A firm that rents robot cells to warehouses needs a six-axis depalletizing robot arm, with its pedestal and a hand for returnable totes. It moves totes from open-topped mobile racks to a roller conveyor. Racks and conveyor may stand on any side of it. Neighbouring totes touch the picked one on two adjoining sides; the other two sides are open.

Units change site several times a year, and unfamiliar crews run them hard over two shifts. The firm's fitters must anchor, zero and repair them with hand tools and a hoist. Some renters will fit their own tools. The halls are dusty, at 5 to 40 °C. The firm's cabinet controls and feeds six 400 V servo axes, and the site supplies air at 6 bar.

The maker builds heavy handling machinery. It has no permanent metal moulds, and it assembles by hand.

| Need | Target or limit |
|---|---|
| Yearly volume | 400 |
| Payload at the flange, hand included | 70 kg |
| Tool mount | ISO 9409-1-100-6-M8 |
| Full tote | up to 30 kg |
| Tote footprints | 400 × 300 and 600 × 400 mm |
| Tote rim | hanging skirt 20 to 30 mm deep, 10 mm clear of the wall |
| Rim height above the floor | 0.4 to 1.8 m |
| Hand's centre from the robot's upright axis, hand level | out to 2.2 m |
| Free room beside the tote's open sides | 250 mm |
| Rate | 300 totes an hour |
| Area bolted to the floor | 1.0 × 0.9 m at most |
| Mass with pedestal and hand | 1,200 kg at most |
| Error at the tote after zeroing on site | 5 mm at most |
| Power or air lost | arm and tote stay held |
| Stop for the base's turning | mechanical, at full speed, load and reach (ISO 10218-1) |

---

**Reaching the top tote and the bottom one**

1. *Put the arm on a pedestal.* With the hand level, the wrist centre is 523 mm above the rim, so it must work from 923 to 2,323 mm above the floor. The shoulder axis is 540 mm above the base and 320 mm ahead of the upright axis. Bolted to the floor, the arm would need √(1,880² + 1,783²) = 2,591 mm from shoulder to wrist. An 850 mm pedestal cuts that to √(1,880² + 933²) = 2,099 mm.

2. *Links of 1,165 and 1,247 mm.* Together they give 2,412 mm, so the elbow is still well bent at the farthest tote. The second length runs from the elbow axis to the wrist centre: 1,225 mm along the forearm and 235 mm across. Full reach from the upright axis is 2,732 mm.

**Gripping a tote that has neighbours**

3. *An L-shaped hand.* Hooks on all four sides would hit the neighbouring totes. Three hooks therefore take one corner and the two open sides. Two of them ride on 175 mm slides to suit both footprints. Above the neighbours, the hood ends about 45 mm over rim level.

4. *Clamp the rim, because the tote overhangs.* A 600 × 400 tote has its centre 300 and 200 mm from the gripped corner, and the sliding hooks reach 354 mm. The hook on the long side carries 30 × 9.81 × 300/354 = 249 N. The one on the short side stops at about 330 mm, before the rounded corner, and carries 30 × 9.81 × 200/330 = 178 N. The corner jaw must press down with 133 N. Each air cylinder pulls 570 N, so a rim that its hook has caught stays clamped. A lip on each sliding hook's tip rises behind the rim's skirt. The corner's tip has a plain ledge, as a straight lip would not fit inside the rim's curve. With the side lips in place, the outside of a 3 mm skirt lies 311 to 317 mm from the hand's centre there, less 0.41 of its corner radius. A ledge from 308 mm would miss every rim rounded by 21 mm or more. This one starts at 295 mm, as does the jaw's pad above it: it bears the whole skirt up to a radius of 31 mm, and clears walls rounded by 8 mm or more. Latching valves behind a check valve keep the grip when power or air fails.

**Keeping weight off the shoulder**

5. *No balancer.* With 70 kg added to the hand, the stretched arm is estimated to ask 5,180 N·m of the shoulder. The rating includes the 30 kg hand, which takes off 30 × 9.81 × 2.59 = 760 N·m and leaves 4,420. A 33 N·m motor through 170:1 at 85% gives 4,768 N·m. A spring balancer would fill the space behind the shoulder, where the link must swing.

6. *Wrist motors at the elbow.* The elbow needs about 1,530 N·m on the same basis, and its reducer is rated at 1,600. Two 5 kg motors at the wrist would add 10 × 9.81 × 1.225 = 120 N·m. The shafts they save give back only about 17, so the elbow would have no reserve left. The three motors therefore stand behind the forearm, almost straight above the elbow axis when the forearm is level, and drive through a rod in a tube in a hollow shaft.

7. *Iron below the elbow, aluminium beyond it.* Each kilogram at the wrist costs the shoulder 24 N·m, and about 350 N·m is spare. Elbow housing, arm tube, forearm and yoke are A356. Base, column and link arm are ductile iron, for stiffness.

8. *A one-sided link arm.* A fork would close round the column and limit the swing. The single hollow beam is 216 mm wide and about 111 mm deep at mid-length, with 9 mm walls. As a square-cornered box its section modulus is about 306,000 mm³. The rounded corners and a cover's hole take about a tenth of that, so even the shoulder's full 12,250 N·m peak gives about 45 MPa. Twelve M16 screws on a 200 mm circle pass that torque at 10.2 kN each, by friction.

**What each axis has in hand**

| Axis | Motor | Reducer | Rated / peak, N·m |
|---|---|---|---|
| A1, base | 4.4 kW, gears 35:73 | 59:1 | 2,000 / 4,900 |
| A2, shoulder | 5.2 kW | 170:1 | 4,768 / 12,250 |
| A3, elbow | 2.9 kW | 141:1 | 1,600 / 4,000 |
| A4, forearm | 1.2 kW, gears 44:80 | 61:1 | 360 / 1,000 |
| A5, wrist | 1.2 kW, gears 37:74 | 61:1 | 388 / 1,000 |
| A6, flange | 1.2 kW | 81:1 | 245 / 600 |

9. *Wrist load.* 70 kg weighs 687 N. It may sit 245/687 = 0.36 m off the flange's axis, 388/687 = 0.56 m from A5 or 360/687 = 0.52 m from A4, less a little for the wrist's own weight.

10. *Brakes.* The shoulder's 44 N·m brake holds 44 × 170 = 7,480 N·m, and the elbow's 6,204. Both exceed the load with the hand counted twice.

11. *The base's bearing sets the shoulder's ramp.* It takes 8,820 N·m of tilting in running and 17,640 for a moment. The stretched arm is estimated at 5,960 at rest and 14,800 in an emergency stop. By the same estimate, the controller must ramp the shoulder over 1.1 s or more at full reach and load.

**Turning past a full circle, and stopping**

12. *A dragged stop.* The base turns ±185°, so no side is dead. A fixed lug would block the overlap. The column's lug instead drags a slider onto a buffer at 187°. The drive's peak there is 4,900/0.232 = 21 kN.

13. *Crush tubes for a runaway.* Two 22 × 2.5 mm tubes fold at each end. The stretched, laden arm is estimated at 1,650 kg·m², so at 175°/s it brings ½ × 1,650 × 3.05² = 7.7 kJ. At S235's minimum yield the pair squashes at about 72 kN, which over 66 mm takes only 4.8 kJ. The stop relies on drawn tube being stronger than that, which nobody can count on. Heavier tubes must fold at an average of 7.7/0.066 + 21 = 138 kN a pair even at minimum yield, as the drive may still push, and they need a larger slider and housing: folded, they would all but fill the 28 × 64 mm way. These, the screws, dowels and lug, and the bearings of base and shoulder must bear the peak load of the strongest such tubes, and the stop must be proved by test.

**Cables that twist and a hose that gets replaced**

14. *A hollow post for the harness.* A 2.29 m loop hangs inside the 350 mm square post and rises through the base's axis. Turning 185° twists it by 81° a metre. If only the 1.15 m leg on the axis took it, that would be 161°, close to the thickest cable's 169°.

15. *The tool hose outside.* It wears first, so it ends in a plug and an air coupling at the elbow and changes without soldering. A sprung carriage takes back 160 mm of slack.

**Making 400 a year without metal moulds**

- Large housings: sand castings with cores, mostly with 1.5° draft and 3 mm of stock on machined faces. At the wrist, the forearm's raw flange turns a nominal 6 mm clear of its machined room in the yoke.
- Pedestal: S235 plate and square tube, welded. The four seat pads are faced in one pass afterwards.
- Brackets, sheet covers and hood: laser-cut, and most of them bent.
- Spur gears: 16MnCr5, hobbed, case-hardened and ground.
- Long shafts: tube or ground bar, with hardened seal tracks.
- Hand: frame routed from 12 mm 6061 plate; finger tips in hard-anodised 7075 against rim wear.
- Bought: motors, reducers, mitre gears, bearings, seals, slides, cylinders and valves.

**Assembly and service**

1. Weld, face, paint and anchor the pedestal; pin and bolt the base on.
2. Fit the base's stop, reducer and centre wheel, then the column, cable tube and motor.
3. Fit the shoulder reducer and motor; hoist the link arm on.
4. Add the elbow with its reducer, then the arm tube, hollow shaft and forearm reducer.
5. Slide on the forearm, built aside with its long shafts; fit the wrist motors.
6. Build up the yoke, shimming each mitre pair, then the flange.
7. Fit brackets, harness, hand and hose; fill with oil and grease.
8. Zero A1 to A3 with a 12 mm gauge pin, and the wrist by its marks.

For repair, forearm and wrist draw off as one unit, because the long shafts slide on their keys.

**Check against the brief**

- Volume of 400: the processes above suit it; whether the shop can assemble eight a week must be worked out.
- Payload 70 kg, hand included: not shown. The estimate leaves 7% spare at the shoulder and 4% at the elbow, too little to rely on until the parts are weighed and the sums redone, before release. That is for a load centred at the flange: with forearm and wrist stretched out level, the elbow's spare 68 N·m lets the centre of 70 kg lie only 0.1 m beyond it. 70 kg on top of the hand would exceed both ratings.
- Tool mount: met, with six M8 threads on a 100 mm circle, a 63 mm bore and an 8 mm pin hole.
- 30 kg tote and both footprints: to be tested, also in an emergency stop. The sliding hooks are strong enough at rest, 249 N against 570 N, but the corner's hold depends on the rim's radius, as the next line shows.
- Rim: depth met, as the hooks take skirts 15 to 35 mm deep. Getting behind the skirt isn't shown: in the 10 mm gap the 6 mm lip has 2 mm to spare each way, less than the 3 mm that zeroing may cost. The hand needs some float, or a sensor that finds the rim, before release. At the corner, met for rims rounded by up to 31 mm over walls rounded by 8 mm or more: 311 − 3 − 0.41 × 31 = 295 mm, where the ledge starts. A rounder rim rests on it with part of its skirt only, and from 39 mm it can be missed. The brief gives no radius, so each kind of tote must be measured before it is picked.
- Rim heights at 2.2 m: met; the limit is 2.54 m at the top and 2.69 m at the bottom.
- Free room: met, about 195 of the 250 mm, including the move in under the rim.
- 300 an hour: to be tested. A stretched 90° swing at rated torque takes 2√(1.57 × 1,650/2,000) = 2.3 s of the 12 s cycle.
- Bolted area: met, 880 × 800 mm of 1,000 × 900.
- Mass: met by estimate, 650 + 310 + 37 = 997 kg of 1,200.
- Zeroing: to be tested. An error of 0.03° on each of A1 to A3 adds up to about 3 mm, before the wrist's share. That must be worked out from how closely its marks can be read; above 2 mm, the wrist needs gauge pins too.
- Power or air lost: the brakes hold the arm; the valves' leakage is to be tested.
- Base stop: missed at minimum yield, where its tubes take only 4.8 of the 7.7 kJ; to be tested with the heavier ones.
- Dust and 5 to 40 °C: to be tested. Over 35 K the aluminium arm outgrows its steel rod by about 0.4 mm, and the coupling has 2 mm of gap.
- Two hard shifts: not shown; the lives of reducers, bearings and cables must be worked out from the load cycle.
- Anchoring and repair with hand tools and a hoist: not shown; the anchors' loads in a stop must be worked out, and the repairs tried.

Two more weak spots stay open. The tool hose bends to an estimated 69 mm, where its conduit prefers 96, so it will need replacing; it must get a wider path or a conduit made for that bend. The controller must hold the combined turns of A4 and A6 within 360° to protect it, and the firm has yet to say whether its cabinet can. 
The shoulder and elbow buffers bear the drives' peaks, but they are not sized for a full-speed runaway, and that I don't accept. Crushable stops must replace them, sized for each axis's energy at full speed, with drive and weight still pushing, and tested; they may cost some swing at the ends.

The model below still has the light crush tubes and the plain buffers. Both hold up its release: no arm goes to a renter before they are changed and both the stops and the hand's grip have passed their tests. The payload's new sums and the hand's float or rim sensor must come before release too.

design.py (build123d, millimetres) builds the pieces and their assembly, and ends with product, the parts list, where each made piece names the folder of its shop programs. Its other words: bodies: what moves as one, the first standing still; joins: how the copies of a body hold; joints: a tree, each at 0 in the pose drawn; stops: copies that meet at the end of a range; couples: gears, screws, belts and cables; springs: their two ends; order: each copy with the way it comes from, and how far; show: about six seconds of the product at work; stands: false if it is held, hung or bolted down; mounted: what a wall, door or bench holds; yearly: how many are made in a year; spec: the ratings, loads, sizes and flows of such a product; drives: what moves each axis; tools: tool points with their payload; harnesses: wires and cables with their ends, holds and runs, cut to length; tolerances: datums, sizes and fits that matter, by piece. Part 1 of 7:

FILE: design.py
"""Six-axis depalletizing robot on its pedestal, with a hand for totes."""

import functools
import math
from bisect import bisect
from collections import defaultdict
from contextlib import contextmanager
from itertools import accumulate
from typing import NamedTuple

from build123d import *


# ---- Axes; they reach 2732 mm to the wrist centre
PEDESTAL_H = 850
SHOULDER_X, SHOULDER_Z = 320, 540
LINK_L = 1165
ELBOW_OFFSET = 235
FOREARM_L = 1225
FLANGE_X = 175
FRONT = 270  # the way the base faces
POSE = dict(A1=-67, A2=-46.5, A3=115, A4=0, A5=21.5, A6=177)
HAND_TURN = 150  # of the hand on the flange, so that the tool hose is unwound in the middle of A6's range
RANGE = dict(A1=(-185, 185), A2=(-175, 60), A3=(-120, 165), A4=(-360, 360), A5=(-125, 125), A6=(-360, 360))
SPEED = dict(A1=175, A2=158, A3=175, A4=250, A5=250, A6=360)
OVERRUN = 2  # from the ends of the ranges of A2 and A3 to their buffers
MASTERING = dict(A1=0, A2=-95, A3=85, A4=0, A5=0, A6=0)  # where each axis's two marks stand in line
# There a ground gauge pin slides through a reamed hole of one link into a hole (A1) or key slot (A2, A3) of the next, which sets the axis within 0.03 degrees
GAUGE_D, GAUGE_SLOT_L, GAUGE_SLOT_Y = 12, 36, (-114, -107)
A1_GAUGE_ANGLE, GAUGE_BOSS_D, GAUGE_BOSS_Z = -135, 30, 182
PAYLOAD = 70  # kg at the flange, of which the hand takes about 30

# ---- Shop practice
# Cap screws are class 12.9, and all screws on the arm and hand are set with thread-locking compound
# A1 to A4 and the elbow's gear case run in oil behind lip seals; the wrist's four rooms are filled with fluid gear grease NLGI 00, each with inlet and outlet
# The gear cases' flat joints and through threads are closed with sealant
DRAFT = 1.5
STOCK = 3  # on cast faces that are machined
CAST_GAP = 6  # between a raw cast face and what turns past it
TIGHT = 0.02  # press fits
SOFT_PRESS = 0.1  # on plastic pegs and the rubber cases of shaft seals
SEAT = 0.01  # bearing seats, k5 on shafts and N7 in wheels and sleeves
SLIP = 0.02  # keyed hubs, floating bearing rings, and outer rings set with a retaining compound that parts cold under a puller
SHIM = 0.5  # behind each mitre gear, chosen from 0.1 to 0.9 in steps of 0.05 to set its pair's contact and backlash
KEY_RISE, KEY_GAP = {4: 1.5, 5: 2, 6: 2.5, 8: 2, 10: 3}, 0.3  # over the shaft, by width, to DIN 6885; the 8 is a low key for a hollow shaft
END_WASHERS = {4: (16, 1.5), 5: (20, 2), 6: (26, 2), 12: (44, 4)}  # across, thick
PIN_L = 20
DIAMOND_PINS = {10: (9.93, 8.5, 1.5), 8: (7.93, 6.8, 1.2), 6: (5.93, 5, 0.9)}  # by shank: across its lands, across its relief, width of a land; each takes up 0.2 either way between the holes
PLAY = 0.06  # pilots, off the spigot
REAM_SHORT = 0.6  # of the drill's cone
LEAD = 0.5  # lead-in chamfers
PITCH = {3: 0.5, 4: 0.7, 5: 0.8, 6: 1, 8: 1.25, 10: 1.5, 12: 1.75, 16: 2, 20: 2.5}
CLEAR = {3: 3.4, 4: 4.5, 5: 5.5, 6: 6.6, 8: 9, 10: 11, 12: 13.5, 16: 17.5, 20: 22}
COUNTERBORE = {4: 8, 5: 10, 6: 11, 8: 15, 10: 18, 12: 20, 16: 28, 20: 42}
TOOLING_HOLE = 5.5  # for the screws that hold work on the router
PLUG_D, PLUG_PITCH = 12, 1.5  # oil plugs, DIN 908
FLUSH_D, FLUSH_PITCH, FLUSH_L = 8, 1, 8  # flush plugs, DIN 906
# At the drives' peaks the buffers bear 16 MPa (A2 forward, 69 kN), 15 MPa (A2 rearward, 29 kN) and 21 MPa (A3, 27 kN); one that has been hit at speed is replaced
BUFFERS = {"Shoulder": (75, 25, 12, 24), "Post": (50, 20, 10, 20), "Elbow": (40, 20, 8, 16)}  # across, high, stud's thread and length
MARK_L, MARK_W, MARK_NOTCH = 26, 14, 2
BRACKET_T = 6  # one diameter of thread for the hose clamps' screws
LOCK_WASHER_T, RING_LUG_T = 0.7, 1

# ---- Pedestal and junction box
FOOT_W, FOOT_D, FOOT_T, FOOT_R, FOOT_VENT = 880, 800, 25, 40, 120
ANCHORS = [(x, y) for x in (-405, 405) for y in (-255, -85, 85, 255)]
POST_W, POST_WALL, POST_R = 350, 10, 25
TOP_W, TOP_T, TOP_R, TOP_HOLE = 496, 30, 15, (222, 50)
LOOP_HOLE, LOOP_R, LOOP_DROP = POST_W - 2 * POST_WALL, 115, 660  # the harness's loop hangs into the post, clear of the top plate's edge
SEAT_PAD, SEAT_PAD_T = (98, 238, 78, 238, 14), 5
SEAT_PAD_CUT = 60  # off its inner corner, so that it stands back from the loop's hole
GUSSET_W, GUSSET_H, GUSSET_T, GUSSET_AT = 190, 190, 12, 110
BOX_W, BOX_H, BOX_D, BOX_T, BOX_Y, BOX_Z, BOX_LIP = 480, 300, 225, 1.5, -25, 415, 24
DOOR_D, CLINCH_HOLE = 14, 6.4
PROFILE_W, PROFILE_L, PROFILE_Z, CAP_PEG = 30, 530, 172, (6, 10)
LUG_Y, LUG_W, LUG_L, LUG_T = 195, 36, 50, 3
LOUVRE_AT, LOUVRE_W, LOUVRE_HOLE = (135, 10), 120, 100
GROMMETS, GROMMET_HOLE = [(95, -102), (162, -102)], 44
BOX_GLANDS = [(60, 55), (40, -145), (100, 0), (40, -60)]  # mains, cell bus, stop circuit, tool cable
COIL_AT, COIL_R, COIL_D = (-45, 390), (205, 160), 33
TIE_ANGLES = (52, 112)
PEG_ANGLES, PEG_D, PEG_L = (45, 105), 12, 120

# ---- Base, about A1 on the mounting face
BASE_FOOT = [(208, 55, 60), (222, 110, 60), (222, 190, 30), (180, 238, 30), (115, 238, 30), (75, 215, 60)]  # one quarter
BASE_FOOT_T, BASE_H, BASE_R = 32, 185, (190, 178)
BASE_HOLES = [(sx * x, sy * y) for x, y in ((188, 120), (155, 195)) for sx in (1, -1) for sy in (1, -1)]
BASE_PINS = [(-198, -172), (198, 172)]
BASE_RIB = [(10, 220, 17), (172, 192, 12)]  # level, reach, half width
BASE_WEB, BASE_ROOM_R, CLAMP_BAR_X, CLAMP_BAR_W = (102, 122), 166, (42, 188), 50
SOCKET_BOX_W, SOCKET_BOX_H, SOCKET_BOX_Y, SOCKET_BOX_WALL, SOCKET_PLATE_T = 216, 180, 310, 16, 4
SOCKETS = dict(power=(-21, 42), cell=(71, 42), brakes=(-63, 86), data=(-21, 86), tool=(21, 86), air=(63, 86))
POWER_FLANGE, POWER_HOLES, POWER_WINDOW, POWER_BODY, POWER_RISE = (140, 43), (130, 32), (112, 36), (120, 43), (28, 104)  # housing size 24 B, socket and hood
BOARD_W, BOARD_H, BOARD_T, BOARD_Z, BOARD_GAP = 150, 50, 1.6, 134, 12
# A1 turns more than once round, so the column's lug drags a slider along by its dog until the slider's tubes meet a buffer, at 187 degrees.
DRAG_R, DRAG_TRAVEL, DRAG_SLIDER, DRAG_DOG, DRAG_BUFFER_L = 232, 67, (70, 64, 28), (32, 40, 29), 12
DRAG_HOUSING, DRAG_FLOOR, DRAG_HAUNCH, DRAG_COVER_T, DRAG_PARTING = (476, 108, 34.2), 6, 16, 8, 3
CRUSH_D, CRUSH_WALL, CRUSH_L, CRUSH_SUNK, CRUSH_APART = 22, 2.5, 110, 10, 32
STRIKER_R, STRIKER_D, STRIKER_Z = 238, 44, (221, 244)

# ---- Column, about A1; x forward, y to the motors' side
A1_FACE = 245
RIM_R, RIM_Z, DECK_R, DECK_Z, HUB_R, HUB_Z = 205, (250, 278), (174, 160), 328, 106, 395
DECK_FLAT_Y, DECK_BLOCK, DECK_BLOCK_Y, EYE_AT = 150, [(122, 268), (182, 268), (182, 320, 10), (122, 320)], 102, (203, 668)
WHEEL_ROOM_R, WHEEL_ROOM_Z, A1_GEAR_Z = 97, 374, 340
A1_MOTOR_Z, SEAT_W = 440, 184
SHOULDER_Y, RECESS_R, RECESS_Y, A2_MOTOR_Y = (-45, 75), 149, 22, 15
SHOULDER_BACK, SHOULDER_TOE, SHOULDER_COVE = 135, 100, 30  # the cove leads the pull of the shoulder's back into the deck
SHOULDER = [(SHOULDER_TOE, 252), (250, 252, 200), (483, 425, 215), (483, 703, 163), (157, 703, 163), (157, 525, 20),
            (SHOULDER_BACK, 500, 20), (SHOULDER_BACK, DECK_Z, SHOULDER_COVE), (SHOULDER_TOE, DECK_Z)]
SHOULDER_POCKET = [(190, 335, 14), (300, 345, 10), (300, 368, 10), (190, 400, 14)]
SHOULDER_BACK_POCKET = [(212, 332, 10), (318, 326, 20), (402, 386, 8), (300, 376, 40), (212, 408, 10)]
SHOULDER_HOLLOW = [(60, 266), (195, 270, 20), (285, 312, 8), (176, 318, 10), (176, 445, 10), (152, 445, 10), (152, 316, 10), (60, 316)]
MAST_X, MAST_SLOPE = 98, 48
EARS, EAR_MARK = [(389, 728), (341, 749)], (205, 78)
COLUMN_BOLT_ANGLES = [*range(53, 120, 11), *range(-119, -40, 11)]
DOG_ANGLES, DOG_R, DOG_HOLE_ANGLES = (60, 122), 190, (75, 91, 107, -60)
RIM_HOLE_ANGLES = (41, 140)
STOP_POST_ANGLE, STOP_POST_AF, STOP_POST_H, TAIL_X = -122, 50, 157, -246
CABLE_TUBE_D, CABLE_TUBE_BORE, CABLE_TUBE_Z = 80, 64, (102, 400)
TRAY_Z, TRAY_POST_AF = 728, 18
TRAY = [(-50, -92, 10), (-180, -75, 30), (-255, -35, 30), (-388, 100, 20), (-388, 142, 8), (-292, 142, 8), (-280, 95, 10), (-175, 88), (-50, -50)]
A2_FACE = -135
HARNESS_Y = -267

# ---- Link arm, about A2; x along it
LINK_PARTING, LINK_WALL, LINK_HUB_Y, LINK_FULLNESS = -150, 9, -112, 4.5
LINK_HUB_R, LINK_BACK_Y, LINK_WEB = (160, 126), (-228, -196), 28
LINK_SKIRT_D = 282  # bored round the end of the A2 reducer's case
LINK_BEAM = [(60, 144, -118, -218), (160, 134, -114, -222), (240, 122, -99, -222), (400, 111, -99, -216), (580, 108, -99, -210),
             (780, 107, -99, -203), (945, 109, -99, -196), (1020, 111, -114, -192), (1125, 112, -118, -188)]  # x, half width, near and far face
LINK_COVER_D, LINK_COVER_T, LINK_COVER_PCD, LINK_PORT_D = 146, 3, 124, 100
LINK_PORTS = [("+Y", -98, 575), ("-Y", -225, 290), ("-Y", -205, 880)]  # the two on the far face
LINK_CLAMPS, LINK_CLAMP_Z = (420, 490), -45
LINK_LUGS = [(222, 128), (985, 112), (178, -138)]
LINK_TOOLING = [(985, 121)]  # holds the far end down on the router
ZERO_PAD = (56, 84, 10, (208, -40))
RATING_PLATE, LINK_MARK_R, HUB_MARK_Y, HUB_HOLES = (900, -101, -8), (216, 178), -112.5, [(968, -7), (968, 7)]
MARK_BOSS_D = 56  # inside the arm, it keeps the wall under the sunk seat of the hub's zero mark
STOP_LUG, STOP_LUG_AT, STOP_LUG_Y = (46, 36), (151, 170), -62  # the lug that meets A3's buffers
STOP_FACE, STOP_FACE_Y = (138, 218, -158), (-208, -128)  # the flat that meets A2's forward buffer
A3_FACE = -117

# ---- Elbow housing, about A3; x along the forearm
ELBOW_Y, A3_MOTOR_Y = (-52, 80), 55
ELBOW = [(-130, -130, 130), (105, -130, 120), (188, -10, 60), (250, 150, 20), (250, 215, 20), (165, 215, 20), (165, 130, 20), (-130, 130, 130)]
ELBOW_PAD, ELBOW_PAD_HOLES = [(-38, -100), (-34, -172, 14), (74, -168, 14), (78, -90)], [(-14, -152), (54, -148)]
ELBOW_POCKET = [(120, -70, 8), (162, -12, 12), (120, 5, 8)]
ELBOW_FACE_HOLES, ELBOW_PLATE_AT, PAD_MARK = [(-32, -106), (18, -108)], (-7, -108), (151, -85)
ELBOW_HOLLOWS = [([(30, -85, 10), (95, -92, 20), (168, -8, 20), (210, 112, 10), (40, 112, 10)], 15, 9),
                 ([(118, 22, 12), (176, 22, 12), (212, 116, 12), (118, 116, 12)], 28, 58)]
GEAR_CASE = [(135, 126, 402, -94, 124, 7), (205, 126, 402, -94, 124, 7), (228, 130, 394, -93, 116, 5), (250, 139, 358, -91, 100, 3), (270, 146, 330, -89, 90, 2.2)]
PLATE_X, PLATE_Y, PLATE_Z = (127, 147), (-92, 122), (143, 399)
GEAR_ROOM_X, TUBE_X, TUBE_PINS = 204, 262, [(-62, 0), (62, 0)]
TUBE_R, TUBE_COLLAR_R, TUBE_WALL = (81, 77), 88, 8
A4_FACE = 530
WRIST_MOTOR_RISE = 105
A5_GEAR_X, A4_GEAR_X, SHAFT_BEARING_X = 152, 178, 206
LANTERN_L, LANTERN_PINS = 55, [(-41, 0), (41, 0)]  # room for the coupling of A6
SIDE_PAD_Y, TOP_PAD_Z = 124, 405
SIDE_PAD_X, SIDE_PAD_Z = (130, 208), (192, 338)
BRACKET_PAD_Y, PAD_STEP_Z = 130, 289  # the side pad steps up under the hose bracket, whose threads then end short of the oil room

# ---- Forearm and wrist
FOREARM = [(584, 83, 83), (625, 83, 83), (660, 75, 75), (720, 60, 60), (780, 52, 52), (900, 51, 51), (1020, 49, 50), (1100, 45, 44), (1160, 43, 41), (1215, 41, 41)]  # x, half width, half height
FOREARM_X, FOREARM_FLAT = 591, 64
FOREARM_BOSSES = (830, 1030)
KNUCKLE_R, KNUCKLE_Y, KNUCKLE_FLANGE_R, KNUCKLE_NOSE = 44, 48, 61, 43
A5_FACE = -48
RING_Y, NOSE_X, END_CAP_D = (-78, -51), 135, 68
YOKE_RING = [(-95, -155, 95), (118, -47, 10), (123, 0, 100), (118, 47, 10), (-95, 155, 95)]
CHEEK_Y, SIDE_GEAR_Y, SIDE_FLOOR_Y, SIDE_COVER_T = (52, 90), 74, 72, 14
CHEEK = [(-60, 0, 200), (-56, -46, 16), (40, -51, 300), (124, -44, 20), (128, 0, 200), (124, 44, 20), (40, 51, 300), (-56, 46, 16)]
BRIDGE = [(64, -74, 84, 12, 5), (88, -76, 86, 43, 4), (104, -75, 84, 58, 3.2), (122, -69, 72, 64, 2.4), (142, -64, 64, 64, 2)]  # x, y from and to, half height, fullness
SLEEVE_D, SLEEVE_Y, SLEEVE_COLLAR, SLEEVE_BEARINGS = 44, 44, (58, 4), (62, 45)
TRUNNION_D, TRUNNION_FLANGE, TRUNNION_PCD, PIVOT_BEARING_Y = 52, (74, 5), 64, 34
IDLER_PIN, IDLER_PIN_SUNK = (12, 30), 13
A6_FACE = 160
FLANGE_D, FLANGE_PCD, FLANGE_BORE, FLANGE_PIN = 125, 100, 63, 8  # ISO 9409-1-100-6-M8
FLANGE_PILOT = 40
# The three shafts slide on their keys at one end: forearm and wrist unbolt and draw off as one unit, and then the A4 reducer
A4_SHAFT_D, A4_SHAFT_BORE, A4_SHAFT_X = 40, 30, (178, 600)
CIRCLIP_X, CIRCLIP_GROOVE, CIRCLIP_T, CIRCLIP_D, CIRCLIP_GAP = 593, (37.5, 1.85), 1.75, 46, 5.6  # DIN 471, before the A4 reducer's input
A5_TUBE_D, A5_TUBE_SEAT, A5_TUBE_WALL, A5_TUBE_X = 25, 24.96, 3, (140, 1172)  # cold-drawn tube
A6_ROD_D, A6_ROD_X, ROD_GAP = 12, (114, 1206), 2  # the gap to the motor's shaft takes up tolerances and the arm's growth
STEADIES, STEADY_SEAT, STEADY_SHOULDER = (930, 670, 410), 11.96, 1180  # ball bearings between rod and tube, bonded on the rod's ground length
STEADY_JACKET = 19.25  # of rubber, which the tube's raw bore squeezes, so that they have no play
ROD_PIN, ROD_PIN_AT = (3, 18), 42  # its ends lie under the seat of the bearings that pass over it
PINION_SEAL_AT = 78  # its back, from the wrist centre
PARTITION_D, PARTITION_X = 114, (608, 624)
COVER_PANELS, COVER_HOLES = [(-26, 54, -25, 25, 8), (68, 86, -26, 26, 4)], [(77, z) for z in (-21, -7, 7, 21)]
NECK_MARK, NECK_HOLES, CHEEK_MARK = (1150, 41), (20, 22), (-57.5, 68)
JACKING_ANGLES = (99, 141, 219, 261)  # threads that push the A5 carrier off its dowels; they fill out the ring of its screws

# ---- Tool hose on the elbow
HOSE_D, TRUNK_D, BUNDLE_D, ARM_BUNDLE_D, CLAMP_RISE = 48, 46, 44, 32, 14
TOOL_CABLE_D = 10
# The tool cable's rubber-lined clip, to its data sheet
P_CLIP_D = 10  # diameter of the cable, pipe or hose that it holds
P_CLIP_W = 12  # width of the steel band
P_CLIP_T = 0.8  # thickness of the band
P_CLIP_LINER = 1.5  # thickness of the rubber under the band
P_CLIP_BEND = 1.5  # inner radius of the upper leg's bend
P_CLIP_HOLE = 5.3  # screw hole
P_CLIP_HX = 13.0  # from the bundle's axis to the screw
P_CLIP_END = 19.0  # from the bundle's axis to the legs' end
P_CLIP_RUN = 5.34  # straight rubber on the lower leg
P_CLIP_ARC = 285  # how far the rubber goes round the loop
P_CLIP_WIDE = 14.4  # width over the rubber
P_CLIPS = {P_CLIP_D: (P_CLIP_W, P_CLIP_T + P_CLIP_LINER, P_CLIP_HX, 5, 2 * P_CLIP_T + 0.2),  # width, wall, from the cable to the screw, its thread, the legs' height
           ARM_BUNDLE_D: (15, 2.8, 25, 6, 2)}
RAIL_W, RAIL_Y, RAIL_X, BAR_W, BAR_H, BAR_X = 40, -20, (150, 985), 30, 25, (415, 1035)
GUIDES_X, GUIDE_RISE = (478, 945), 58
GUIDE_L, RETRACTOR_STROKE, RETRACTOR_BORE, SPRING_END = 70, 160, 18, 860
CARRIAGE_WAY = Vector(1, 0.3, -0.16)  # its eye is set so that the hose bows round the far side of the forearm by itself
# The front guide is a half shell that keeps the hose to the far side of the rail. When the hand swings up there it pushes the hose out of the shell and aside, so that it is never nipped
CRADLE_AT, CRADLE_WAY, CRADLE_PLAY = (20, -70, 98), Vector(1, -0.7, -0.05), 8
CRADLE_MOUTH = (80, 86)  # its way from upright, and its width
HOSE_WAY = [(965, -90, 568), (1090, -50, 500), (1190, -120, 440), (1235, -200, 370), (1240, -270, 290), (1230, -305, 200), (1215, -285, 85), (1210, -225, 10), (1222, -150, -35)]
SWIVEL_TURN, SWIVEL_LEAN, SWIVEL_RISE = 65, 22, 42
WEAR_RING_D, WEAR_RING_W, WEAR_HUB = 76, 18, (56, 28)
# The wear rings are clipped into the hose's corrugations where it wraps the wrist. Each has its place over the hand, and the hose's heading and fall there.
WEAR_RINGS = [((-330, 160, 261), 84, 38), ((-316, 217, 221), 68, 31), ((-194, 341, 148), 22, 14), ((-124, 359, 132), 6, 11), ((-42, 356, 118), -11, 10)]
HOSE_BOW = [(180, 180, 410), (115, 85, 455), (175, -15, 510), (320, -50, 545)]
HOLDER_AT, HOLDER_RISE, HOLDER_BLOCK = (334, 190, 336), 56, (56, 64)
HOLDER_RINGS = [(-62, -28, 92, 15), (-18, 24, 96, 10)]  # from, to, across and edge radius of its wear ring and its body
GUARD, GUARD_H = [(0, 0), (108, 0), (108, 100), (100, 98), (-14, 62), (-18, 6, 3)], 64
GUARD_WING, GUARD_CREASE = [(0, 0), (96, 0), (88, 66, 4), (4, 53, 4)], 12
PLUG_BOOT, PLUG_BOOT_Y = [(0, -12), (34, -14, 16), (39, -52, 30), (32, -84, 4), (0, -84)], 66  # half its section, along the motor

# ---- Hand, about the flange; z up
ADAPTER_D, ADAPTER_H, FRAME_T, BOOM_L = 170, 30, 12, 212
HOOD_TOP, HOOD_T, HOOD_FRONT, HOOD_CORNER, HOOD_END, HOOD_NOTCH = -18, 2, -236, -150, 190, -16
HOOD_SLOPE, HOOD_SLOPE_L, HOOD_SKIRT, HOOD_FLAP = 30, 46, 172, 68
HOOD_SLOT = (-112, 190, 74, 135)
END_WALL = [(0, 142, 4), (78, 142, 6), (78, 120, 6), (170, 120, 6), (170, 258, 6)]  # its lower edge, round the opening for the chain
SLIDE_Y, SLIDE_X, SLIDE_W, SLIDE_H, CARRIAGE_H = -185, (-128, 215), 58, 48, 10
SLIDE_AT, SLIDE_TRAVEL = 84, (-45, 130)
BELT_CASE_X, BELT_CASE_H, SLIDE_MOTOR_L, SLIDE_MOTOR_Z = 183, 236, 110, -204
CLAW_TOP, CLAW_OUT, CLAW_CORNER = -75, 258, 307  # the corner's ledge starts 295 from the hand's centre, under rims rounded by up to 31
CLAW_W, CLAW_D, CLAW_H, CLAW_CHAMFER, CLAW_T = 130, 137, 198, 48, 1.5
BACK_T, BACK_H, ARM_T, ARM_W = 12, 240, 6, 80
CLAW_HOSE_AT = (47, -48)
CHAIN_Y, HANGER_X, HANGER_Y, HANGER_H, HANGER_T, HANGER_L, HANGER_FLOOR = -102, 128, -58, 244, 2, 196, 80
CHAIN_W, CHAIN_H, CHAIN_WALL, CHAIN_PITCH, CHAIN_FIXED, CHAIN_BEND, CHAIN_DROP, CHAIN_PAD = 70, 20, 1.6, 20, 44, 184, 70, 11
CLAW_HOSE_D, SENSOR_LEAD_D = 4, 3
SKIRT_W, SKIRT_Y, SKIRT_H, APRON_L = 122, (-5, 122), 57, 22
FINGER_PLATE_T = 10
JAW_W, JAW_Y, JAW_H, RIM_PAD = 70, (-47, 14), 17, (36, 26, 6)
FINGER_W, FINGER_Y, FINGER_Z, FINGER_HEEL = 54, (13, 66), (-347, -300), 17
TIP_W, TIP_Y, TIP_TOP, TIP_BACK, TIP_SOLE, TIP_LIP = 40, (-47, -15), -306, 13, 16, (6, 8)  # the lip rises behind the rim's skirt, so that the tote can't slide off
FINGER_ROD_D, FINGER_ROD_WALL, FINGER_ROD_X, BUSH, BUSH_PLAY, BUSH_FLANGE = 16, 3.5, 16, (16, 18), 0.2, (24, 1)
HOOK_GAP, HOOK_STROKE = 45, 30  # for rims 15 to 35 high
HOOK_OUT = (0, 0, 35)
THROTTLE_AT, THROTTLE = (34, 106), (28, 16, 18)
CYLINDER_BORE, CYLINDER_D, CYLINDER_PULL, STRUT_X = 40, 54, 570, 46


class Gears(NamedTuple):
    module: float
    pinion: int
    wheel: int
    width: float

    @property
    def apart(self):
        return self.module * (self.pinion + self.wheel) / 2


class Motor(NamedTuple):
    kw: float
    torque: tuple  # rated, peak, brake
    top_rpm: int
    square: float
    flange: float
    pilot: float
    pcd: float
    screw: int
    screw_l: int
    o_ring: tuple  # bore, cord
    shaft: tuple  # diameter, length, key width
    lengths: tuple  # from the flange to the end of stator, brake and encoder
    kg: float


class Reducer(NamedTuple):
    kind: str
    ratio: int
    torque: tuple  # rated, peak
    outside: float
    body: float
    carrier: float
    length: float
    flange: tuple  # from the carrier's face
    sun: float
    grams: tuple  # case, carrier, main bearing, cycloid disc, crankshaft, input


A1_GEARS, A4_GEARS, A5_GEARS, SIDE_GEARS = Gears(2.5, 35, 73, 25), Gears(2, 44, 80, 20), Gears(2, 37, 74, 20), Gears(1.5, 31, 31, 12)
MITRE_MODULE, LARGE_MITRE, SMALL_MITRE = 2, 30, 20
MITRE_BEARING, WHEEL_BEARING, ROD_BEARING, MITRE_KEY = 45.5, 36.5, 25, 30  # from the apex
THRUST_RING = (56, 68, 2)  # between the A5 mitre wheel's bearing and the carrier
MITRE_SEATS = {LARGE_MITRE: 25.5, SMALL_MITRE: 17}  # of the end washers, from the apex
MITRES = {  # teeth, hub as (diameter, from the apex), bore, key
    "pinion": (LARGE_MITRE, [(47, MITRE_BEARING), (40 + SEAT, MITRE_BEARING), (40 + SEAT, 76), (37, 81)], A5_TUBE_SEAT + SLIP, 5),
    "wheel": (LARGE_MITRE, [(46, WHEEL_BEARING), (40 + SEAT, WHEEL_BEARING), (40 + SEAT, WHEEL_BEARING + 9)], 20 + SLIP, 6),
    "long": (SMALL_MITRE, [(23, ROD_BEARING), (20 + SEAT, ROD_BEARING), (20 + SEAT, 45 - SHIM)], A6_ROD_D + SLIP, 4),
    "short": (SMALL_MITRE, [(24, 27 - SHIM)], A6_ROD_D + SLIP, 4),
}
BEARINGS = {6001: (12, 28, 8), 6701: (12, 18, 4), 6804: (20, 32, 7), 6805: (25, 37, 7), 6810: (50, 65, 7), 6816: (80, 100, 10), 6908: (40, 62, 12), 16008: (40, 68, 9)}
BEARING_KINDS = {6001: "2RS C3", 16008: "open"}  # the others are 2RS
SEALS = dict(A1=(75, 100, 10), A4=(45, 58, 7), A5=(25, 40, 7), A6=(12, 20, 5), Pivot=(50, 65, 7), Pinion=(40, 52, 7), Rod=(12, 22, 7))  # by the shaft they run on
# Each shaft enters its seal by a cone of 20 to 30 degrees to DIN 3760, (rise, length); a thin fitting sleeve covers the key seats that a lip passes
SEAL_LEADS = dict(A1=(2.2, 6), A4=(1.75, 5), A5=(1.25, 2.2), A6=(1, 1.7), Pivot=(1.75, 4.5))
A4_SEAL_SUNK = 14  # of the front seal's back, behind the carrier
HEADS = {"ISO4762": {3: (5.5, 3, 2.5), 4: (7, 4, 3), 5: (8.5, 5, 4), 6: (10, 6, 5), 8: (13, 8, 6), 10: (16, 10, 8), 12: (18, 12, 10), 16: (24, 16, 14), 20: (30, 20, 17)},
         "ISO7380": {4: (7.6, 2.2, 2.5), 5: (9.5, 2.75, 3), 6: (10.5, 3.3, 4)}}
BULKHEADS = {"socket": (20, 1, 25, 22, 22, 0), "air": (14, 1, 17, 20, 18, 6), "cell": (32, 1.5, 36, 30, 34, 0),  # thread, pitch, flats, front, back, bore
             "gland": (20, 1.5, 24, 24, 10, 7), "wide gland": (20, 1.5, 24, 24, 10, 10)}
SHAFT_SHOULDER, HUB_WALL, SET_SCREW_L, SET_SCREW_AT = 6, 10, 8, 22
BACKLASH = 0.06  # of the module
MOTORS = {
    "Main": Motor(4.4, (28, 71, 44), 4500, 180, 18, 114.3, 200, 12, 40, (125, 3), (35, 79, 10), (150, 195, 230), 24),
    "Shoulder": Motor(5.2, (33, 100, 44), 4500, 180, 18, 114.3, 200, 12, 35, (125, 3), (35, 79, 10), (165, 210, 245), 30),
    "Elbow": Motor(2.9, (18, 45, 44), 4500, 180, 18, 114.3, 200, 12, 40, (125, 3), (35, 79, 10), (115, 160, 195), 18),
    "Wrist": Motor(1.2, (3.9, 12, 8), 6000, 100, 10, 95, 115, 6, 25, (95, 1.5), (14, 40, 5), (95, 135, 165), 5),
}
REDUCERS = {
    "A1": Reducer("hollow cycloidal", 59, (2000, 4900), 345, 290, 264, 115, (20, 60), 130, (16200, 19300, 1100, 3500, 900, 9800)),
    "A2": Reducer("cycloidal", 170, (4900, 12250), 324, 274, 244, 115, (60, 90), 56, (14000, 20500, 970, 3800, 1750, 1150)),
    "A3": Reducer("cycloidal", 141, (1600, 4000), 240, 200, 176, 100, (40, 65), 52, (7000, 9200, 430, 1600, 650, 1400)),
    "A4": Reducer("hollow cycloidal", 61, (400, 1000), 164, 136, 124, 65, (7, 61), 52, (3700, 2400, 140, 450, 110, 420)),
    "A5": Reducer("cycloidal", 61, (400, 1000), 180, 140, 116, 62, (30, 48), 30, (3400, 2300, 120, 430, 150, 400)),
    "A6": Reducer("cycloidal", 81, (245, 600), 128, 104, 92, 40, (10, 25), 20, (920, 1100, 50, 170, 70, 80)),
}
REDUCER_EFFICIENCY, MESH_EFFICIENCY = 0.85, 0.98
# A1's main bearing; the controller sets A2's ramp by reach and load to suit it
A1_TILT = (8820, 17640)  # N m in running, and for a moment


# ======== Faces, outlines and screw patterns
X, Y, Z = Vector(1, 0, 0), Vector(0, 1, 0), Vector(0, 0, 1)


def point(frame, *xyz):
    return (frame * Pos(*xyz)).position


def way(frame, direction):
    return point(frame, direction) - frame.position


def axial(origin, along, across=None):
    """A place whose z lies along a direction."""
    return Location(Plane(origin, x_dir=across, z_dir=along))


class Side(NamedTuple):
    """A face to work from: u and v lie in it, out points away from the metal."""
    origin: Vector
    u: Vector
    v: Vector
    out: Vector

    def at(self, u=0, v=0, w=0):
        return self.origin + self.u * u + self.v * v + self.out * w

    def raised(self, by):
        return self._replace(origin=self.at(w=by))

    def flipped(self):
        return self._replace(out=-self.out)

    def moved(self, frame):
        return Side(point(frame, self.origin), *(way(frame, d) for d in self[1:]))

    def places(self, points):
        return [axial(self.at(*p), self.out, self.u) for p in points]


def side(name, level=0):
    """The plane at that level on an axis; points on it are (y, z), (x, z) or (x, y)."""
    normal, u, v = {"X": (X, Y, Z), "Y": (Y, X, Z), "Z": (Z, X, Y)}[name[1]]
    return Side(normal * level, u, v, normal if name[0] == "+" else -normal)


def polar(r, angle, about=(0, 0)):
    return about[0] + r * math.cos(math.radians(angle)), about[1] + r * math.sin(math.radians(angle))


def ring(pcd, count, start=0, about=(0, 0)):
    return [polar(pcd / 2, start + 360 * k / count, about) for k in range(count)]


def grid(w, h, about=(0, 0)):
    return [(about[0] + a * w / 2, about[1] + b * h / 2) for a, b in ((-1, -1), (1, -1), (1, 1), (-1, 1))]


def rect(w, h, r=0, about=(0, 0)):
    return [(*p, r) for p in grid(w, h, about)]


def span(u0, u1, v0, v1, r=0):
    return [(u0, v0, r), (u1, v0, r), (u1, v1, r), (u0, v1, r)]


def outline(on, points):
    """A sketch through corners (u, v) or (u, v, radius)."""
    turns = []
    for before, here, after in zip([points[-1], *points], points, [*points[1:], points[0]]):
        corner, r = on.at(*here[:2]), here[2] if len(here) > 2 else 0
        a, b = (on.at(*before[:2]) - corner).normalized(), (on.at(*after[:2]) - corner).normalized()
        half = math.radians(a.get_angle(b)) / 2
        back = r / math.tan(half)
        turns.append((corner + a * back, corner + (a + b).normalized() * (r / math.sin(half) - r) if r else None, corner + b * back))
    edges = []
    for (start, crown, end), (onward, _, _) in zip(turns, [*turns[1:], turns[0]]):
        edges += [Edge.make_three_point_arc(start, crown, end)] if crown is not None else []
        edges += [Edge.make_line(end, onward)] if (onward - end).length > 1e-6 else []
    sketch = Face(Wire(edges))
    return sketch if sketch.normal_at().dot(on.out) > 0 else outline(on, points[::-1])


# ======== Features; each works on the part that is being built
FEATURES = {}  # each piece's machined features, from which its programs are written
_building = [[]]


def piece(make):
    @functools.cache
    @functools.wraps(make)
    def built(*size):
        _building.append([])
        part = make(*size)
        FEATURES[(make.__name__, *size)] = _building.pop()
        return part
    return built


def note(kind, **sizes):
    _building[-1].append(dict(kind=kind, **sizes))


def slab(on, points, height, draft=0, edge=0, mode=Mode.ADD):
    with BuildPart(mode=Mode.PRIVATE) as pad:
        extrude(outline(on, points), amount=height, taper=draft)
        if edge:
            fillet(pad.faces().sort_by(Axis(on.origin, on.out))[-1].edges(), edge)
    add(pad.part, mode=mode)


def spun(profile, places=(Location(),), mode=Mode.ADD):
    """Revolves (radius, height) corners about the z of each place."""
    with BuildPart(mode=Mode.PRIVATE) as round_body:
        revolve(outline(side("-Y"), profile), Axis.Z)
    with Locations(*places):
        add(round_body.part, mode=mode)


def rod(d, z0, z1, places=(Location(),), mode=Mode.ADD, bore=0):
    spun([(bore / 2, z0), (d / 2, z0), (d / 2, z1), (bore / 2, z1)], places, mode)


def stepped(steps, lead, cones=None):
    """The profile of (diameter, from, to) steps, with a lead-in at each edge that stands out; lead is negative in a bore."""
    profile = []
    for k, (d, z0, z1) in enumerate(steps):
        proud = [d and (not 0 <= n < len(steps) or (d - steps[n][0]) / lead > 2.5) for n in (k - 1, k + 1)]
        (rise0, run0), (rise1, run1) = ((cones or {}).get(z, (lead, abs(lead))) for z in (z0, z1))
        profile += [(d / 2 - rise0, z0), (d / 2, z0 + run0)] if proud[0] else [(d / 2, z0)]
        profile += [(d / 2, z1 - run1), (d / 2 - rise1, z1)] if proud[1] else [(d / 2, z1)]
    return profile


def turned(outside, inside=None, mouth=LEAD, cones=None):
    """Cones, {level: (rise, length)}, are longer lead-ins on the outside."""
    outer, inner = stepped(outside, LEAD, cones), stepped(inside or [(0, outside[0][1], outside[-1][2])], -mouth)
    spun(outer + inner[::-1])
    note("turned", outer=outer, inner=inner)


def ring_groove(d, width, z):
    rod(2 * d, z, z + width, mode=Mode.SUBTRACT, bore=d)
    note("ring groove", d=d, width=width, z=z)


def cast_pad(parting, points, below, above, edge=5):
    """A pad with draft both ways from the mould's parting."""
    slab(parting, points, above, DRAFT, edge)
    slab(parting.flipped(), points, below, DRAFT, edge)


def lean(axis, low, high, pull):
    """Cuts the part off at two levels on an axis, with draft both ways along the pull."""
    reach = 250
    fall = reach * math.tan(math.radians(1))
    across = Side(axis.cross(pull) * -1500, axis, pull, axis.cross(pull))
    slab(across, [(low, 0), (low + fall, -reach), (high - fall, -reach), (high, 0), (high - fall, reach), (low + fall, reach)], 3000, mode=Mode.INTERSECT)


def billet(on, points, thickness):
    slab(on.flipped(), points, thickness)
    note("billet", on=on, points=points, depth=thickness)


def pocket(on, points, depth, name):
    slab(on.flipped(), points, depth, mode=Mode.SUBTRACT)
    note("pocket", on=on, points=points, depth=depth, name=name)


def faced(on, points, name, stock=12):
    pocket(on.raised(stock), points, stock, name)


def bored(on, d, depth, name, at=((0, 0),), fit=False, lead=True):
    mouth = [(d / 2, -LEAD), (d / 2 + LEAD, 0)] if fit and lead else [(d / 2, 0)]
    spun([(0, 0), (0, -depth), (d / 2, -depth), *mouth], on.places(at), Mode.SUBTRACT)
    note("bore", on=on, points=at, d=d, depth=depth, name=name, fit=fit, lead=lead)


def spot_faced(on, d, name, at=((0, 0),), stock=12):
    bored(on.raised(stock), d, stock, name, at)


def grooved(on, d, width, depth, name, at=((0, 0),)):
    rod(d + width, -depth, 0, on.places(at), Mode.SUBTRACT, d - width)
    note("groove", on=on, points=at, d=d, width=width, depth=depth, name=name)


def drill_tip(d, depth):
    return [(d / 2, -depth), (0, -depth - d / 2 / math.tan(math.radians(59)))]


def reamer_drill(d):
    return d - (0.2 if d <= 13 else 0.5)


def drilled(on, at, d, depth, blind=False, ream=False):
    end = drill_tip(d, depth) if blind else [(d / 2, -depth), (0, -depth)]
    if blind and ream:
        end = [(d / 2, -depth), (reamer_drill(d) / 2, -depth), *drill_tip(reamer_drill(d), depth + REAM_SHORT)]
    spun([(0, 0), (d / 2, 0), *end], on.places(at), Mode.SUBTRACT)
    note("hole", on=on, points=at, d=d, depth=depth, blind=blind, ream=ream)


def tapped(on, at, m, depth, through=0, pitch=None):
    """A thread of that depth; through is the length of the core hole where it breaks out."""
    pitch = pitch or PITCH[m]
    core = round(m - pitch, 1)
    end = [(core / 2, -through), (0, -through)] if through else drill_tip(core, depth + 3 * pitch)
    spun([(0, 0), (m / 2, 0), (m / 2, -depth), *([(0, -depth)] if through == depth else [(core / 2, -depth), *end])], on.places(at), Mode.SUBTRACT)
    note("thread", on=on, points=at, d=m, depth=depth, pitch=pitch, core=core, through=through)


def keyway(d, width, z0, z1):
    to = d / 2 + KEY_RISE[width] + KEY_GAP
    slab(side("+Z", z0), span(0, to, -width / 2, width / 2), z1 - z0, mode=Mode.SUBTRACT)
    note("keyway", width=width, to=to, z0=z0, z1=z1)


def key_end(width, length):
    """A short key has square ends, so that all its length bears."""
    return width / 2 if length > 2.5 * width else 0


def key_seat(d, key, z):
    width, height, length = key
    pocket(side("+X", d / 2 + 1), rect(width, length, key_end(width, length), (0, z)), height - KEY_RISE[width] + 1, "key seat")


def fitted_key(d, width, z0, z1):
    slab(side("+X"), span(-width / 2, width / 2, z0, z1, width / 2), d / 2 + KEY_RISE[width])


def half_tooth(module, teeth, r):
    """Half the angle that a 20 degree involute tooth takes at a radius."""
    involute = lambda a: math.tan(a) - a
    pressure = math.radians(20)
    base = module * teeth / 2 * math.cos(pressure)
    return math.degrees((math.pi / 2 - BACKLASH) / teeth + involute(pressure) - involute(math.acos(min(1, base / r))))


def spur_teeth(module, teeth, z0, z1):
    radii = [module * (teeth / 2 + h) for h in (-1.25, 0, 1.1)]
    flanks = [[polar(r, 180 / teeth + s * (180 / teeth - half_tooth(module, teeth, r))) for r in radii] for s in (-1, 1)]
    with BuildSketch(Plane.XY.offset(z0), mode=Mode.PRIVATE) as gap:
        with BuildLine():
            for flank in flanks:
                ThreePointArc(*flank)
            for k in (0, 2):
                Line(flanks[0][k], flanks[1][k])
        make_face()
    cutter = extrude(gap.sketch, amount=z1 - z0, dir=Z, mode=Mode.PRIVATE)
    with PolarLocations(0, teeth):
        add(cutter, mode=Mode.SUBTRACT)
    note("teeth", module=module, teeth=teeth, z0=z0, z1=z1)


def mitre_teeth(teeth, width, hub):
    """A mitre gear whose apex is the origin; hub is the profile behind the teeth."""
    cone, m = MITRE_MODULE * teeth / math.sqrt(2), MITRE_MODULE
    toe = 1 - width / cone
    heel = lambda h, f=1: ((cone + h) * f / math.sqrt(2), (cone - h) * f / math.sqrt(2))
    spun([(0, heel(-1.7 * m, toe)[1]), heel(-1.7 * m, toe - 0.01), heel(-1.25 * m, toe - 0.01), heel(-1.25 * m, 1.01), heel(-2 * m, 1.01), *hub])
    corners = [(h * m, s * math.sqrt(2) * half_tooth(m, 2 * cone / m, cone + h * m)) for s in (-1, 1) for h in (-1.5, -0.6, -0.2, 0.2, 0.6, 1)[::-s]]
    ends = [Wire.make_polygon([Vector(*polar(heel(h)[0], a), heel(h)[1]) for h, a in corners])]
    flat = [[v * (f * cone / v.dot((X + Z).normalized())) for v in (e.position_at(0) for e in ends[0].edges())] for f in (1, toe)]
    tooth = Solid.make_loft([Wire.make_polygon(end) for end in flat], ruled=True)
    with PolarLocations(0, teeth):
        add(tooth)


class Panel(NamedTuple):
    on: Side
    middle: Vector
    t: float


def panel(on, points, t, **bend):
    slab(on, points, t)
    note("panel", on=on, t=t, **bend)
    return Panel(on, outline(on, points).center(), t)


def fold(parent, a, b, angle, leg):
    """Bends a leg on at the edge from a to b, with an inside radius of one thickness. leg: a length, or its outline with u from a to b."""
    on, t = parent.on, parent.t
    start, along = on.at(*a), (on.at(*b) - on.at(*a)).normalized()
    away = along.cross(on.out)
    away = away if away.dot(start - parent.middle) > 0 else -away
    hinge = Axis(start + on.out * (2 * t if angle > 0 else -t), away.cross(on.out) * math.copysign(1, angle))
    width = math.dist(a, b)
    revolve(outline(Side(start, along, on.out, away), span(0, width, 0, t)), hinge, abs(angle))
    swing = lambda d: d.rotate(Axis((0, 0, 0), hinge.direction), abs(angle))
    bent = Side(hinge.position + swing(start - hinge.position), along, swing(away), swing(on.out))
    return panel(bent, leg if isinstance(leg, list) else span(0, width, 0, leg), t, parent=on, edge=(start, on.at(*b)), away=away, hinge=hinge, angle=angle)


class Bolts(NamedTuple):
    """Screws across one joint face; out points to their heads."""
    on: Side
    points: list
    m: int
    length: float
    grip: float
    standard: str = "ISO4762"

    def moved(self, frame):
        return self._replace(on=self.on.moved(frame))

    def within(self, place):
        return self.moved(place.inverse())

    def beyond(self, thickness):
        """The same screws where they leave a piece of that thickness."""
        return self._replace(on=self.on.raised(thickness), grip=self.grip - thickness)

    def clear(self, sunk=0):
        if sunk:
            bored(self.on.raised(self.grip + sunk), COUNTERBORE[self.m], sunk, f"seats of the M{self.m} heads", self.points)
        drilled(self.on.raised(self.grip), self.points, CLEAR[self.m], self.grip)

    def tap(self, through=0):
        depth = self.length - self.grip + 2 * PITCH[self.m]
        tapped(self.on, self.points, self.m, through if 0 < through < depth + self.m else depth, through)


class Pins(NamedTuple):
    """Dowels that clock a joint; out points to the reducer, or to what else is bolted on."""
    on: Side
    points: list
    d: int

    def moved(self, frame):
        return self._replace(on=self.on.moved(frame))

    def ream(self, in_reducer=False):
        drilled(self.on.flipped() if in_reducer else self.on, self.points, self.d, PIN_L / 2 + 0.5, True, True)


# ======== Lofted skins
def section(x, y0, y1, z0, z1, n):
    """The outline across x, widest on the parting z = 0; n is 2 for an ellipse and 6 for nearly square."""
    y, half, edges = (y0 + y1) / 2, (y1 - y0) / 2, []
    for high in (z1, z0):
        slope = math.tan(math.radians(DRAFT)) * abs(high)
        turns = [k * math.pi / 200 for k in range(201)]
        rise = [abs(math.sin(t)) ** (2 / n) if 0 < k < 200 else 0 for k, t in enumerate(turns)]
        fine = [Vector(x, y + (half - slope * r) * math.copysign(abs(math.cos(t)) ** (2 / n), math.cos(t)), high * r) for t, r in zip(turns, rise)]
        run = [0, *accumulate((b - a).length for a, b in zip(fine, fine[1:]))]
        spots = [(bisect(run, s := run[-1] * k / 12) - 1, s) for k in range(1, 12)]
        points = [fine[0], *(fine[i] + (fine[i + 1] - fine[i]) * ((s - run[i]) / (run[i + 1] - run[i])) for i, s in spots), fine[-1]]
        ways = [Vector(0, -slope, sign * high).normalized() * (run[-1] / 12) for sign in (1, -1)]
        edges.append(Edge.make_spline(points, ways, parameters=list(range(13)), scale=False))
    return Wire(edges)


def even(rows, count):
    """Rows at even steps, on curves that pass through the given ones and never overshoot them."""
    steps = [math.hypot(b[0] - a[0], max(abs(v - u) for u, v in zip(a[1:5], b[1:5]))) for a, b in zip(rows, rows[1:])]
    rates = [[(v - u) / h for u, v in zip(a, b)] for a, b, h in zip(rows, rows[1:], steps)]
    slopes = [rates[0], *([2 * p * q / (p + q) if p * q > 0 else 0 for p, q in zip(a, b)] for a, b in zip(rates, rates[1:])), rates[-1]]
    for i in range(count):
        s, k = i * sum(steps) / (count - 1), 0
        while k < len(steps) - 1 and s > steps[k]:
            s, k = s - steps[k], k + 1
        t, h = s / steps[k], steps[k]
        yield [(1 + 2 * t) * (1 - t) ** 2 * a + t * (1 - t) ** 2 * h * p + t * t * (3 - 2 * t) * b + t * t * (t - 1) * h * q
               for a, b, p, q in zip(rows[k], rows[k + 1], slopes[k], slopes[k + 1])]


def skin(rows, parting=Plane.XY):
    """A smooth body along x through rows (x, y0, y1, z0, z1, n) on the parting plane."""
    add(Solid.make_loft([parting * section(*row) for row in even(rows, 3 * len(rows))]))


# ======== The links' frames, and where the units sit in them
BASE = Pos(0, 0, PEDESTAL_H)
COLUMN = BASE * Rot(0, 0, FRONT + POSE["A1"])
LINK = COLUMN * Pos(SHOULDER_X, 0, SHOULDER_Z) * Rot(0, POSE["A2"], 0)
ELBOW_FRAME = LINK * Pos(LINK_L, 0, 0) * Rot(0, POSE["A3"], 0)
ARM_LINE = Pos(0, 0, ELBOW_OFFSET)
ARM = ELBOW_FRAME * ARM_LINE
WRIST_CENTRE = Pos(FOREARM_L, 0, 0)
KNUCKLE = ARM * WRIST_CENTRE
YOKE = KNUCKLE * Rot(0, POSE["A5"], 0)
FLANGE_PLACE = axial(X * FLANGE_X, -X, -Z) * Rot(0, 0, HAND_TURN - POSE["A6"])

HAND = YOKE * FLANGE_PLACE
BOX = Pos(POST_W / 2 + PROFILE_W, BOX_Y, BOX_Z)

A2_AT = (SHOULDER_X, SHOULDER_Z)
A4_PINION_AT = (math.sqrt(A4_GEARS.apart ** 2 - WRIST_MOTOR_RISE ** 2), ELBOW_OFFSET + WRIST_MOTOR_RISE)
A5_PINION_AT = (-math.sqrt(A5_GEARS.apart ** 2 - WRIST_MOTOR_RISE ** 2), ELBOW_OFFSET + WRIST_MOTOR_RISE)
A4_AT = (0, ELBOW_OFFSET)
MOTOR_AT = {
    "A1": axial((-A1_GEARS.apart, 0, A1_MOTOR_Z), -Z, -X),
    "A2": axial((SHOULDER_X, A2_MOTOR_Y, SHOULDER_Z), -Y, -X),
    "A3": axial(Y * A3_MOTOR_Y, -Y, Z),
    "A4": axial((PLATE_X[0], *A4_PINION_AT), X, Y),
    "A5": axial((PLATE_X[0], *A5_PINION_AT), X, Y),
    "A6": axial((PLATE_X[0] - LANTERN_L, *A4_AT), X, -Z),
}
REDUCER_AT = {
    "A1": Pos(0, 0, A1_FACE),
    "A2": axial(Y * A2_FACE, -Y, X),
    "A3": axial(Y * A3_FACE, -Y, X),
    "A4": axial(X * A4_FACE, -X, Y),
    "A5": axial(Y * A5_FACE, Y, -X),
    "A6": axial(X * A6_FACE, X, Y),
}
SHOULDER_SHIFT, ELBOW_SHIFT = Pos(SHOULDER_X, 0, SHOULDER_Z), Pos(LINK_L, 0, 0)
POST_ANGLES = [post + step for post in (60, 180, 300) for step in (-18, 0, 18)]
KEYS = {"shaft": (8, 5, 22), "tube": (5, 4, 18), "rod": (4, 4, 16), "coupling": (5, 5, 14), "input": (6, 6, 16), "stub": (4, 4, 9)}  # width, height, length


def case_side(axis, facing):
    return side(facing, -REDUCERS[axis].flange[facing == "+Z" or axis == "A4"])


CASE_BOLTS = {  # in the reducer's frame
    "A1": Bolts(case_side("A1", "+Z"), ring(318, 12, 15), 12, 60, 40),
    "A2": Bolts(case_side("A2", "+Z"), ring(298, 16, 11.25), 12, 50, 30),
    "A3": Bolts(case_side("A3", "+Z"), ring(221, 16, 11.25), 10, 45, 25),
    "A4": Bolts(case_side("A4", "-Z"), [polar(75, flat + step) for flat in range(0, 360, 90) for step in (-13, 0, 13)], 6, 55, 41),
    "A5": Bolts(case_side("A5", "-Z"), ring(160, 12, 15), 6, 40, 26),
    "A6": Bolts(case_side("A6", "+Z"), ring(115, 12, 15), 5, 25, 15),
}
CARRIER_BOLTS = {
    "A1": Bolts(side("+Z"), [polar(118, a) for a in COLUMN_BOLT_ANGLES], 12, 80, 62),
    "A2": Bolts(side("+Z"), ring(200, 12, 15), 16, 50, LINK_WEB),
    "A3": Bolts(side("+Z"), ring(145, 12, 15), 12, 50, LINK_WEB + 4),
    "A4": Bolts(side("-Z"), [polar(49, a) for a in POST_ANGLES], 8, 65, 50),
    "A5": Bolts(side("-Z"), [polar(49, a) for a in POST_ANGLES], 8, 65, 48),
    "A6": Bolts(side("+Z"), ring(78, 12, 15), 6, 16, 8),
}
CASE_PINS = {axis: Pins(CASE_BOLTS[axis].on.flipped() if axis == "A4" else CASE_BOLTS[axis].on, [polar(math.hypot(*CASE_BOLTS[axis].points[0]), angle)], d)
             for axis, angle, d in (("A1", 0, 10), ("A2", 0, 10), ("A3", 180, 10), ("A4", 45, 6), ("A5", 0, 8), ("A6", 180, 6))}
CARRIER_PINS = {axis: Pins(side("-Z"), [polar(math.hypot(*CARRIER_BOLTS[axis].points[0]), angle) for angle in angles], d)
                for axis, angles, d in (("A1", [0], 10), ("A2", [0], 10), ("A3", [0], 10), ("A4", [0], 8), ("A5", [120, 240], 10), ("A6", [30], 6))}
END_BOLTS = {35: Bolts(side("+Z", MOTORS["Main"].shaft[1]), [(0, 0)], 12, 35, 10),  # by the motor's shaft, into its DIN 332 centre thread
             14: Bolts(side("+Z", MOTORS["Wrist"].shaft[1]), [(0, 0)], 5, 16, 3)}
MITRE_BOLTS = {kind: Bolts(side("-Z", MITRE_SEATS[MITRES[kind][0]] + gap), [(0, 0)], m, length, gap + END_WASHERS[m][1], "ISO7380")
               for kind, m, length, gap in (("wheel", 6, 16, 0.5), ("long", 4, 12, 2), ("short", 4, 12, 0.5))}
KEEPER_BOLTS = Bolts(side("+X", PLATE_X[1]), ring(72, 2, 0, A4_AT), 4, 12, END_WASHERS[4][1], "ISO7380")  # hold the A5 wheel's bearing
TRUNNION_BOLTS = Bolts(side("+Z", SIDE_FLOOR_Y - TRUNNION_FLANGE[1]), ring(TRUNNION_PCD, 4, 45), 5, 16, TRUNNION_FLANGE[1])
SLEEVE_BOLTS = KEEPER_BOLTS._replace(on=side("+Z", SIDE_FLOOR_Y), points=[polar(33.5, angle) for angle in (-105, 105)])  # their washers hold the collar down
SIDE_SHAFTS = {body: axial(X * k * SIDE_GEARS.apart, Y, X) for k, body in enumerate(("cross shaft", "idler", "front shaft"))}


def motor_bolts(kind, extra=0):
    motor = MOTORS[kind]
    return Bolts(side("-Z", extra), ring(motor.pcd, 4, 45), motor.screw, motor.screw_l + extra, motor.flange + extra)


def clamp_bolts(d):
    """The two screws of a hose clamp whose foot is z = 0 and whose bore lies along x."""
    return Bolts(side("+Z"), [(0, s * (d / 2 + 16)) for s in (-1, 1)], 6, 16, 8)


def clip_bolt(d):
    _, _, reach, m, legs = P_CLIPS[d]
    return Bolts(side("+Z"), [(0, reach)], m, 8, legs, "ISO7380")


def clip_eye(d):
    return Pos(0, 0, d / 2 + P_CLIPS[d][1])


def on_coil(angle, inset=0):
    return polar(COIL_R[0] - inset, angle, COIL_AT)[0], polar(COIL_R[1] - inset, angle, COIL_AT)[1]


def buffer_seat(kind, striker, y):
    """A buffer's foot on a boss with draft. The striker's z leaves the face that hits it; the parting is y = 0."""
    foot = striker * Pos(0, y, BUFFERS[kind][1])
    return axial(foot.position, way(foot, -Z) - Y * math.tan(math.radians(DRAFT)), way(foot, X))


def on_parting(seat, across):
    """Where a buffer's seat meets the parting."""
    edge, along = point(seat, across, 0, 0), way(seat, Y)
    return tuple(edge - along * (edge.Y / along.Y))[::2]


def mark(on, r, angle, about=(0, 0)):
    return axial(on.at(*polar(r, angle, about)), on.out, on.at(*polar(1, angle)) - on.origin)


KEYS_AT = {"shaft": (A4_GEAR_X + 13, A4_FACE + 22), "tube": (A5_GEAR_X + 6, A5_TUBE_X[1] - 13), "rod": FOREARM_L - MITRE_KEY, "coupling": A6_ROD_X[0] + 10,
           "input": 36, "stub": 22}  # the last two from their mitres' apexes
FLANGE_CARRIER = axial(Z * (FLANGE_X - A6_FACE), -Z, X)
OIL_PORTS = {
    "base": side("-X", -180).moved(Pos(0, 0, 134)),
    "column": side("-Y", 1 - SEAT_W / 2).moved(Pos(-A1_GEARS.apart - 25, 0, 375)),
    "shoulder": side("+Y", RECESS_Y - 1).moved(SHOULDER_SHIFT * Pos(-108, 0, 60)),
    "shoulder drain": side("+Y", RECESS_Y - 1).moved(SHOULDER_SHIFT * Pos(36, 0, -119)),
    "A2": side("-Y", A2_FACE - LINK_WEB - 5),
    "A3": side("-Y", A3_FACE - LINK_WEB - 5).moved(ELBOW_SHIFT),
    "elbow": side("+Y", ELBOW_Y[1] - 1).moved(Pos(170, 0, 70)),
    "gear case": side("+Z", PLATE_Z[1]).moved(Pos(178, A4_PINION_AT[0], 0)),
    "gear case drain": side("-Y", -92).moved(Pos(163, 0, ELBOW_OFFSET)),
}
FLUSH_PORTS = {  # face, points, wall
    "forearm": [*((side("+Z", 82).moved(Rot(turn, 0, 0)), [(PARTITION_X[0] - 6, 0)], 26) for turn in (45, 135)),
                *((side("+Z", KNUCKLE_R - 0.5).moved(Rot(turn, 0, 0)), [(FOREARM_L, -16)], wall) for turn, wall in ((0, 12), (180, 14)))],
    "yoke": [*((side("+Z", 59).moved(Rot(turn, 0, 0)), [(110, 0)], 36) for turn in (0, 180)), *((side("+Z", 48), [(x, 81)], wall) for x, wall in ((2, 12), (70, 21)))],
    "wrist cap": [(side("-Z", -REDUCERS["A5"].length - 2 - FLUSH_L), ring(100, 2), FLUSH_L)],
}
DRAG = Pos(0, DRAG_R, SOCKET_BOX_H - STOCK)
DRAG_BOLTS = Bolts(side("+Z"), grid(150, 86) + grid(50, 86), 12, 55, DRAG_HOUSING[2] + DRAG_COVER_T)
DRAG_PINS = Pins(side("+Z"), grid(100, 86)[:2], 12)
DRAG_PIN_POSITION = 0.02  # both dowels share the stop's blow, so both are round and their holes are held this close
DRAG_REACH = DRAG_SLIDER[0] / 2 + CRUSH_L - CRUSH_SUNK + DRAG_TRAVEL
SLIDER_ENDS = [side(facing, k * DRAG_SLIDER[0] / 2) for facing, k in (("-X", -1), ("+X", 1))]
CRUSH_SEATS = [(k * CRUSH_APART / 2, DRAG_SLIDER[2] / 2) for k in (-1, 1)]
STOP_POST = Pos(*polar(DOG_R, STOP_POST_ANGLE), RIM_Z[1] - 5)
SHOULDER_BUFFER = buffer_seat("Shoulder", SHOULDER_SHIFT * Rot(0, RANGE["A2"][1] + OVERRUN, 0) * Pos(sum(STOP_FACE[:2]) / 2, 0, STOP_FACE[2]) * Rot(0, 180, 0), sum(STOP_FACE_Y) / 2)
ELBOW_BUFFERS = [buffer_seat("Elbow", Rot(0, -STOP_LUG_AT[1] - end - k * OVERRUN, 0) * Pos(STOP_LUG_AT[0], 0, k * STOP_LUG[1] / 2) * Rot(0, 90 - 90 * k, 0), -80)
                 for end, k in zip(RANGE["A3"], (-1, 1))]
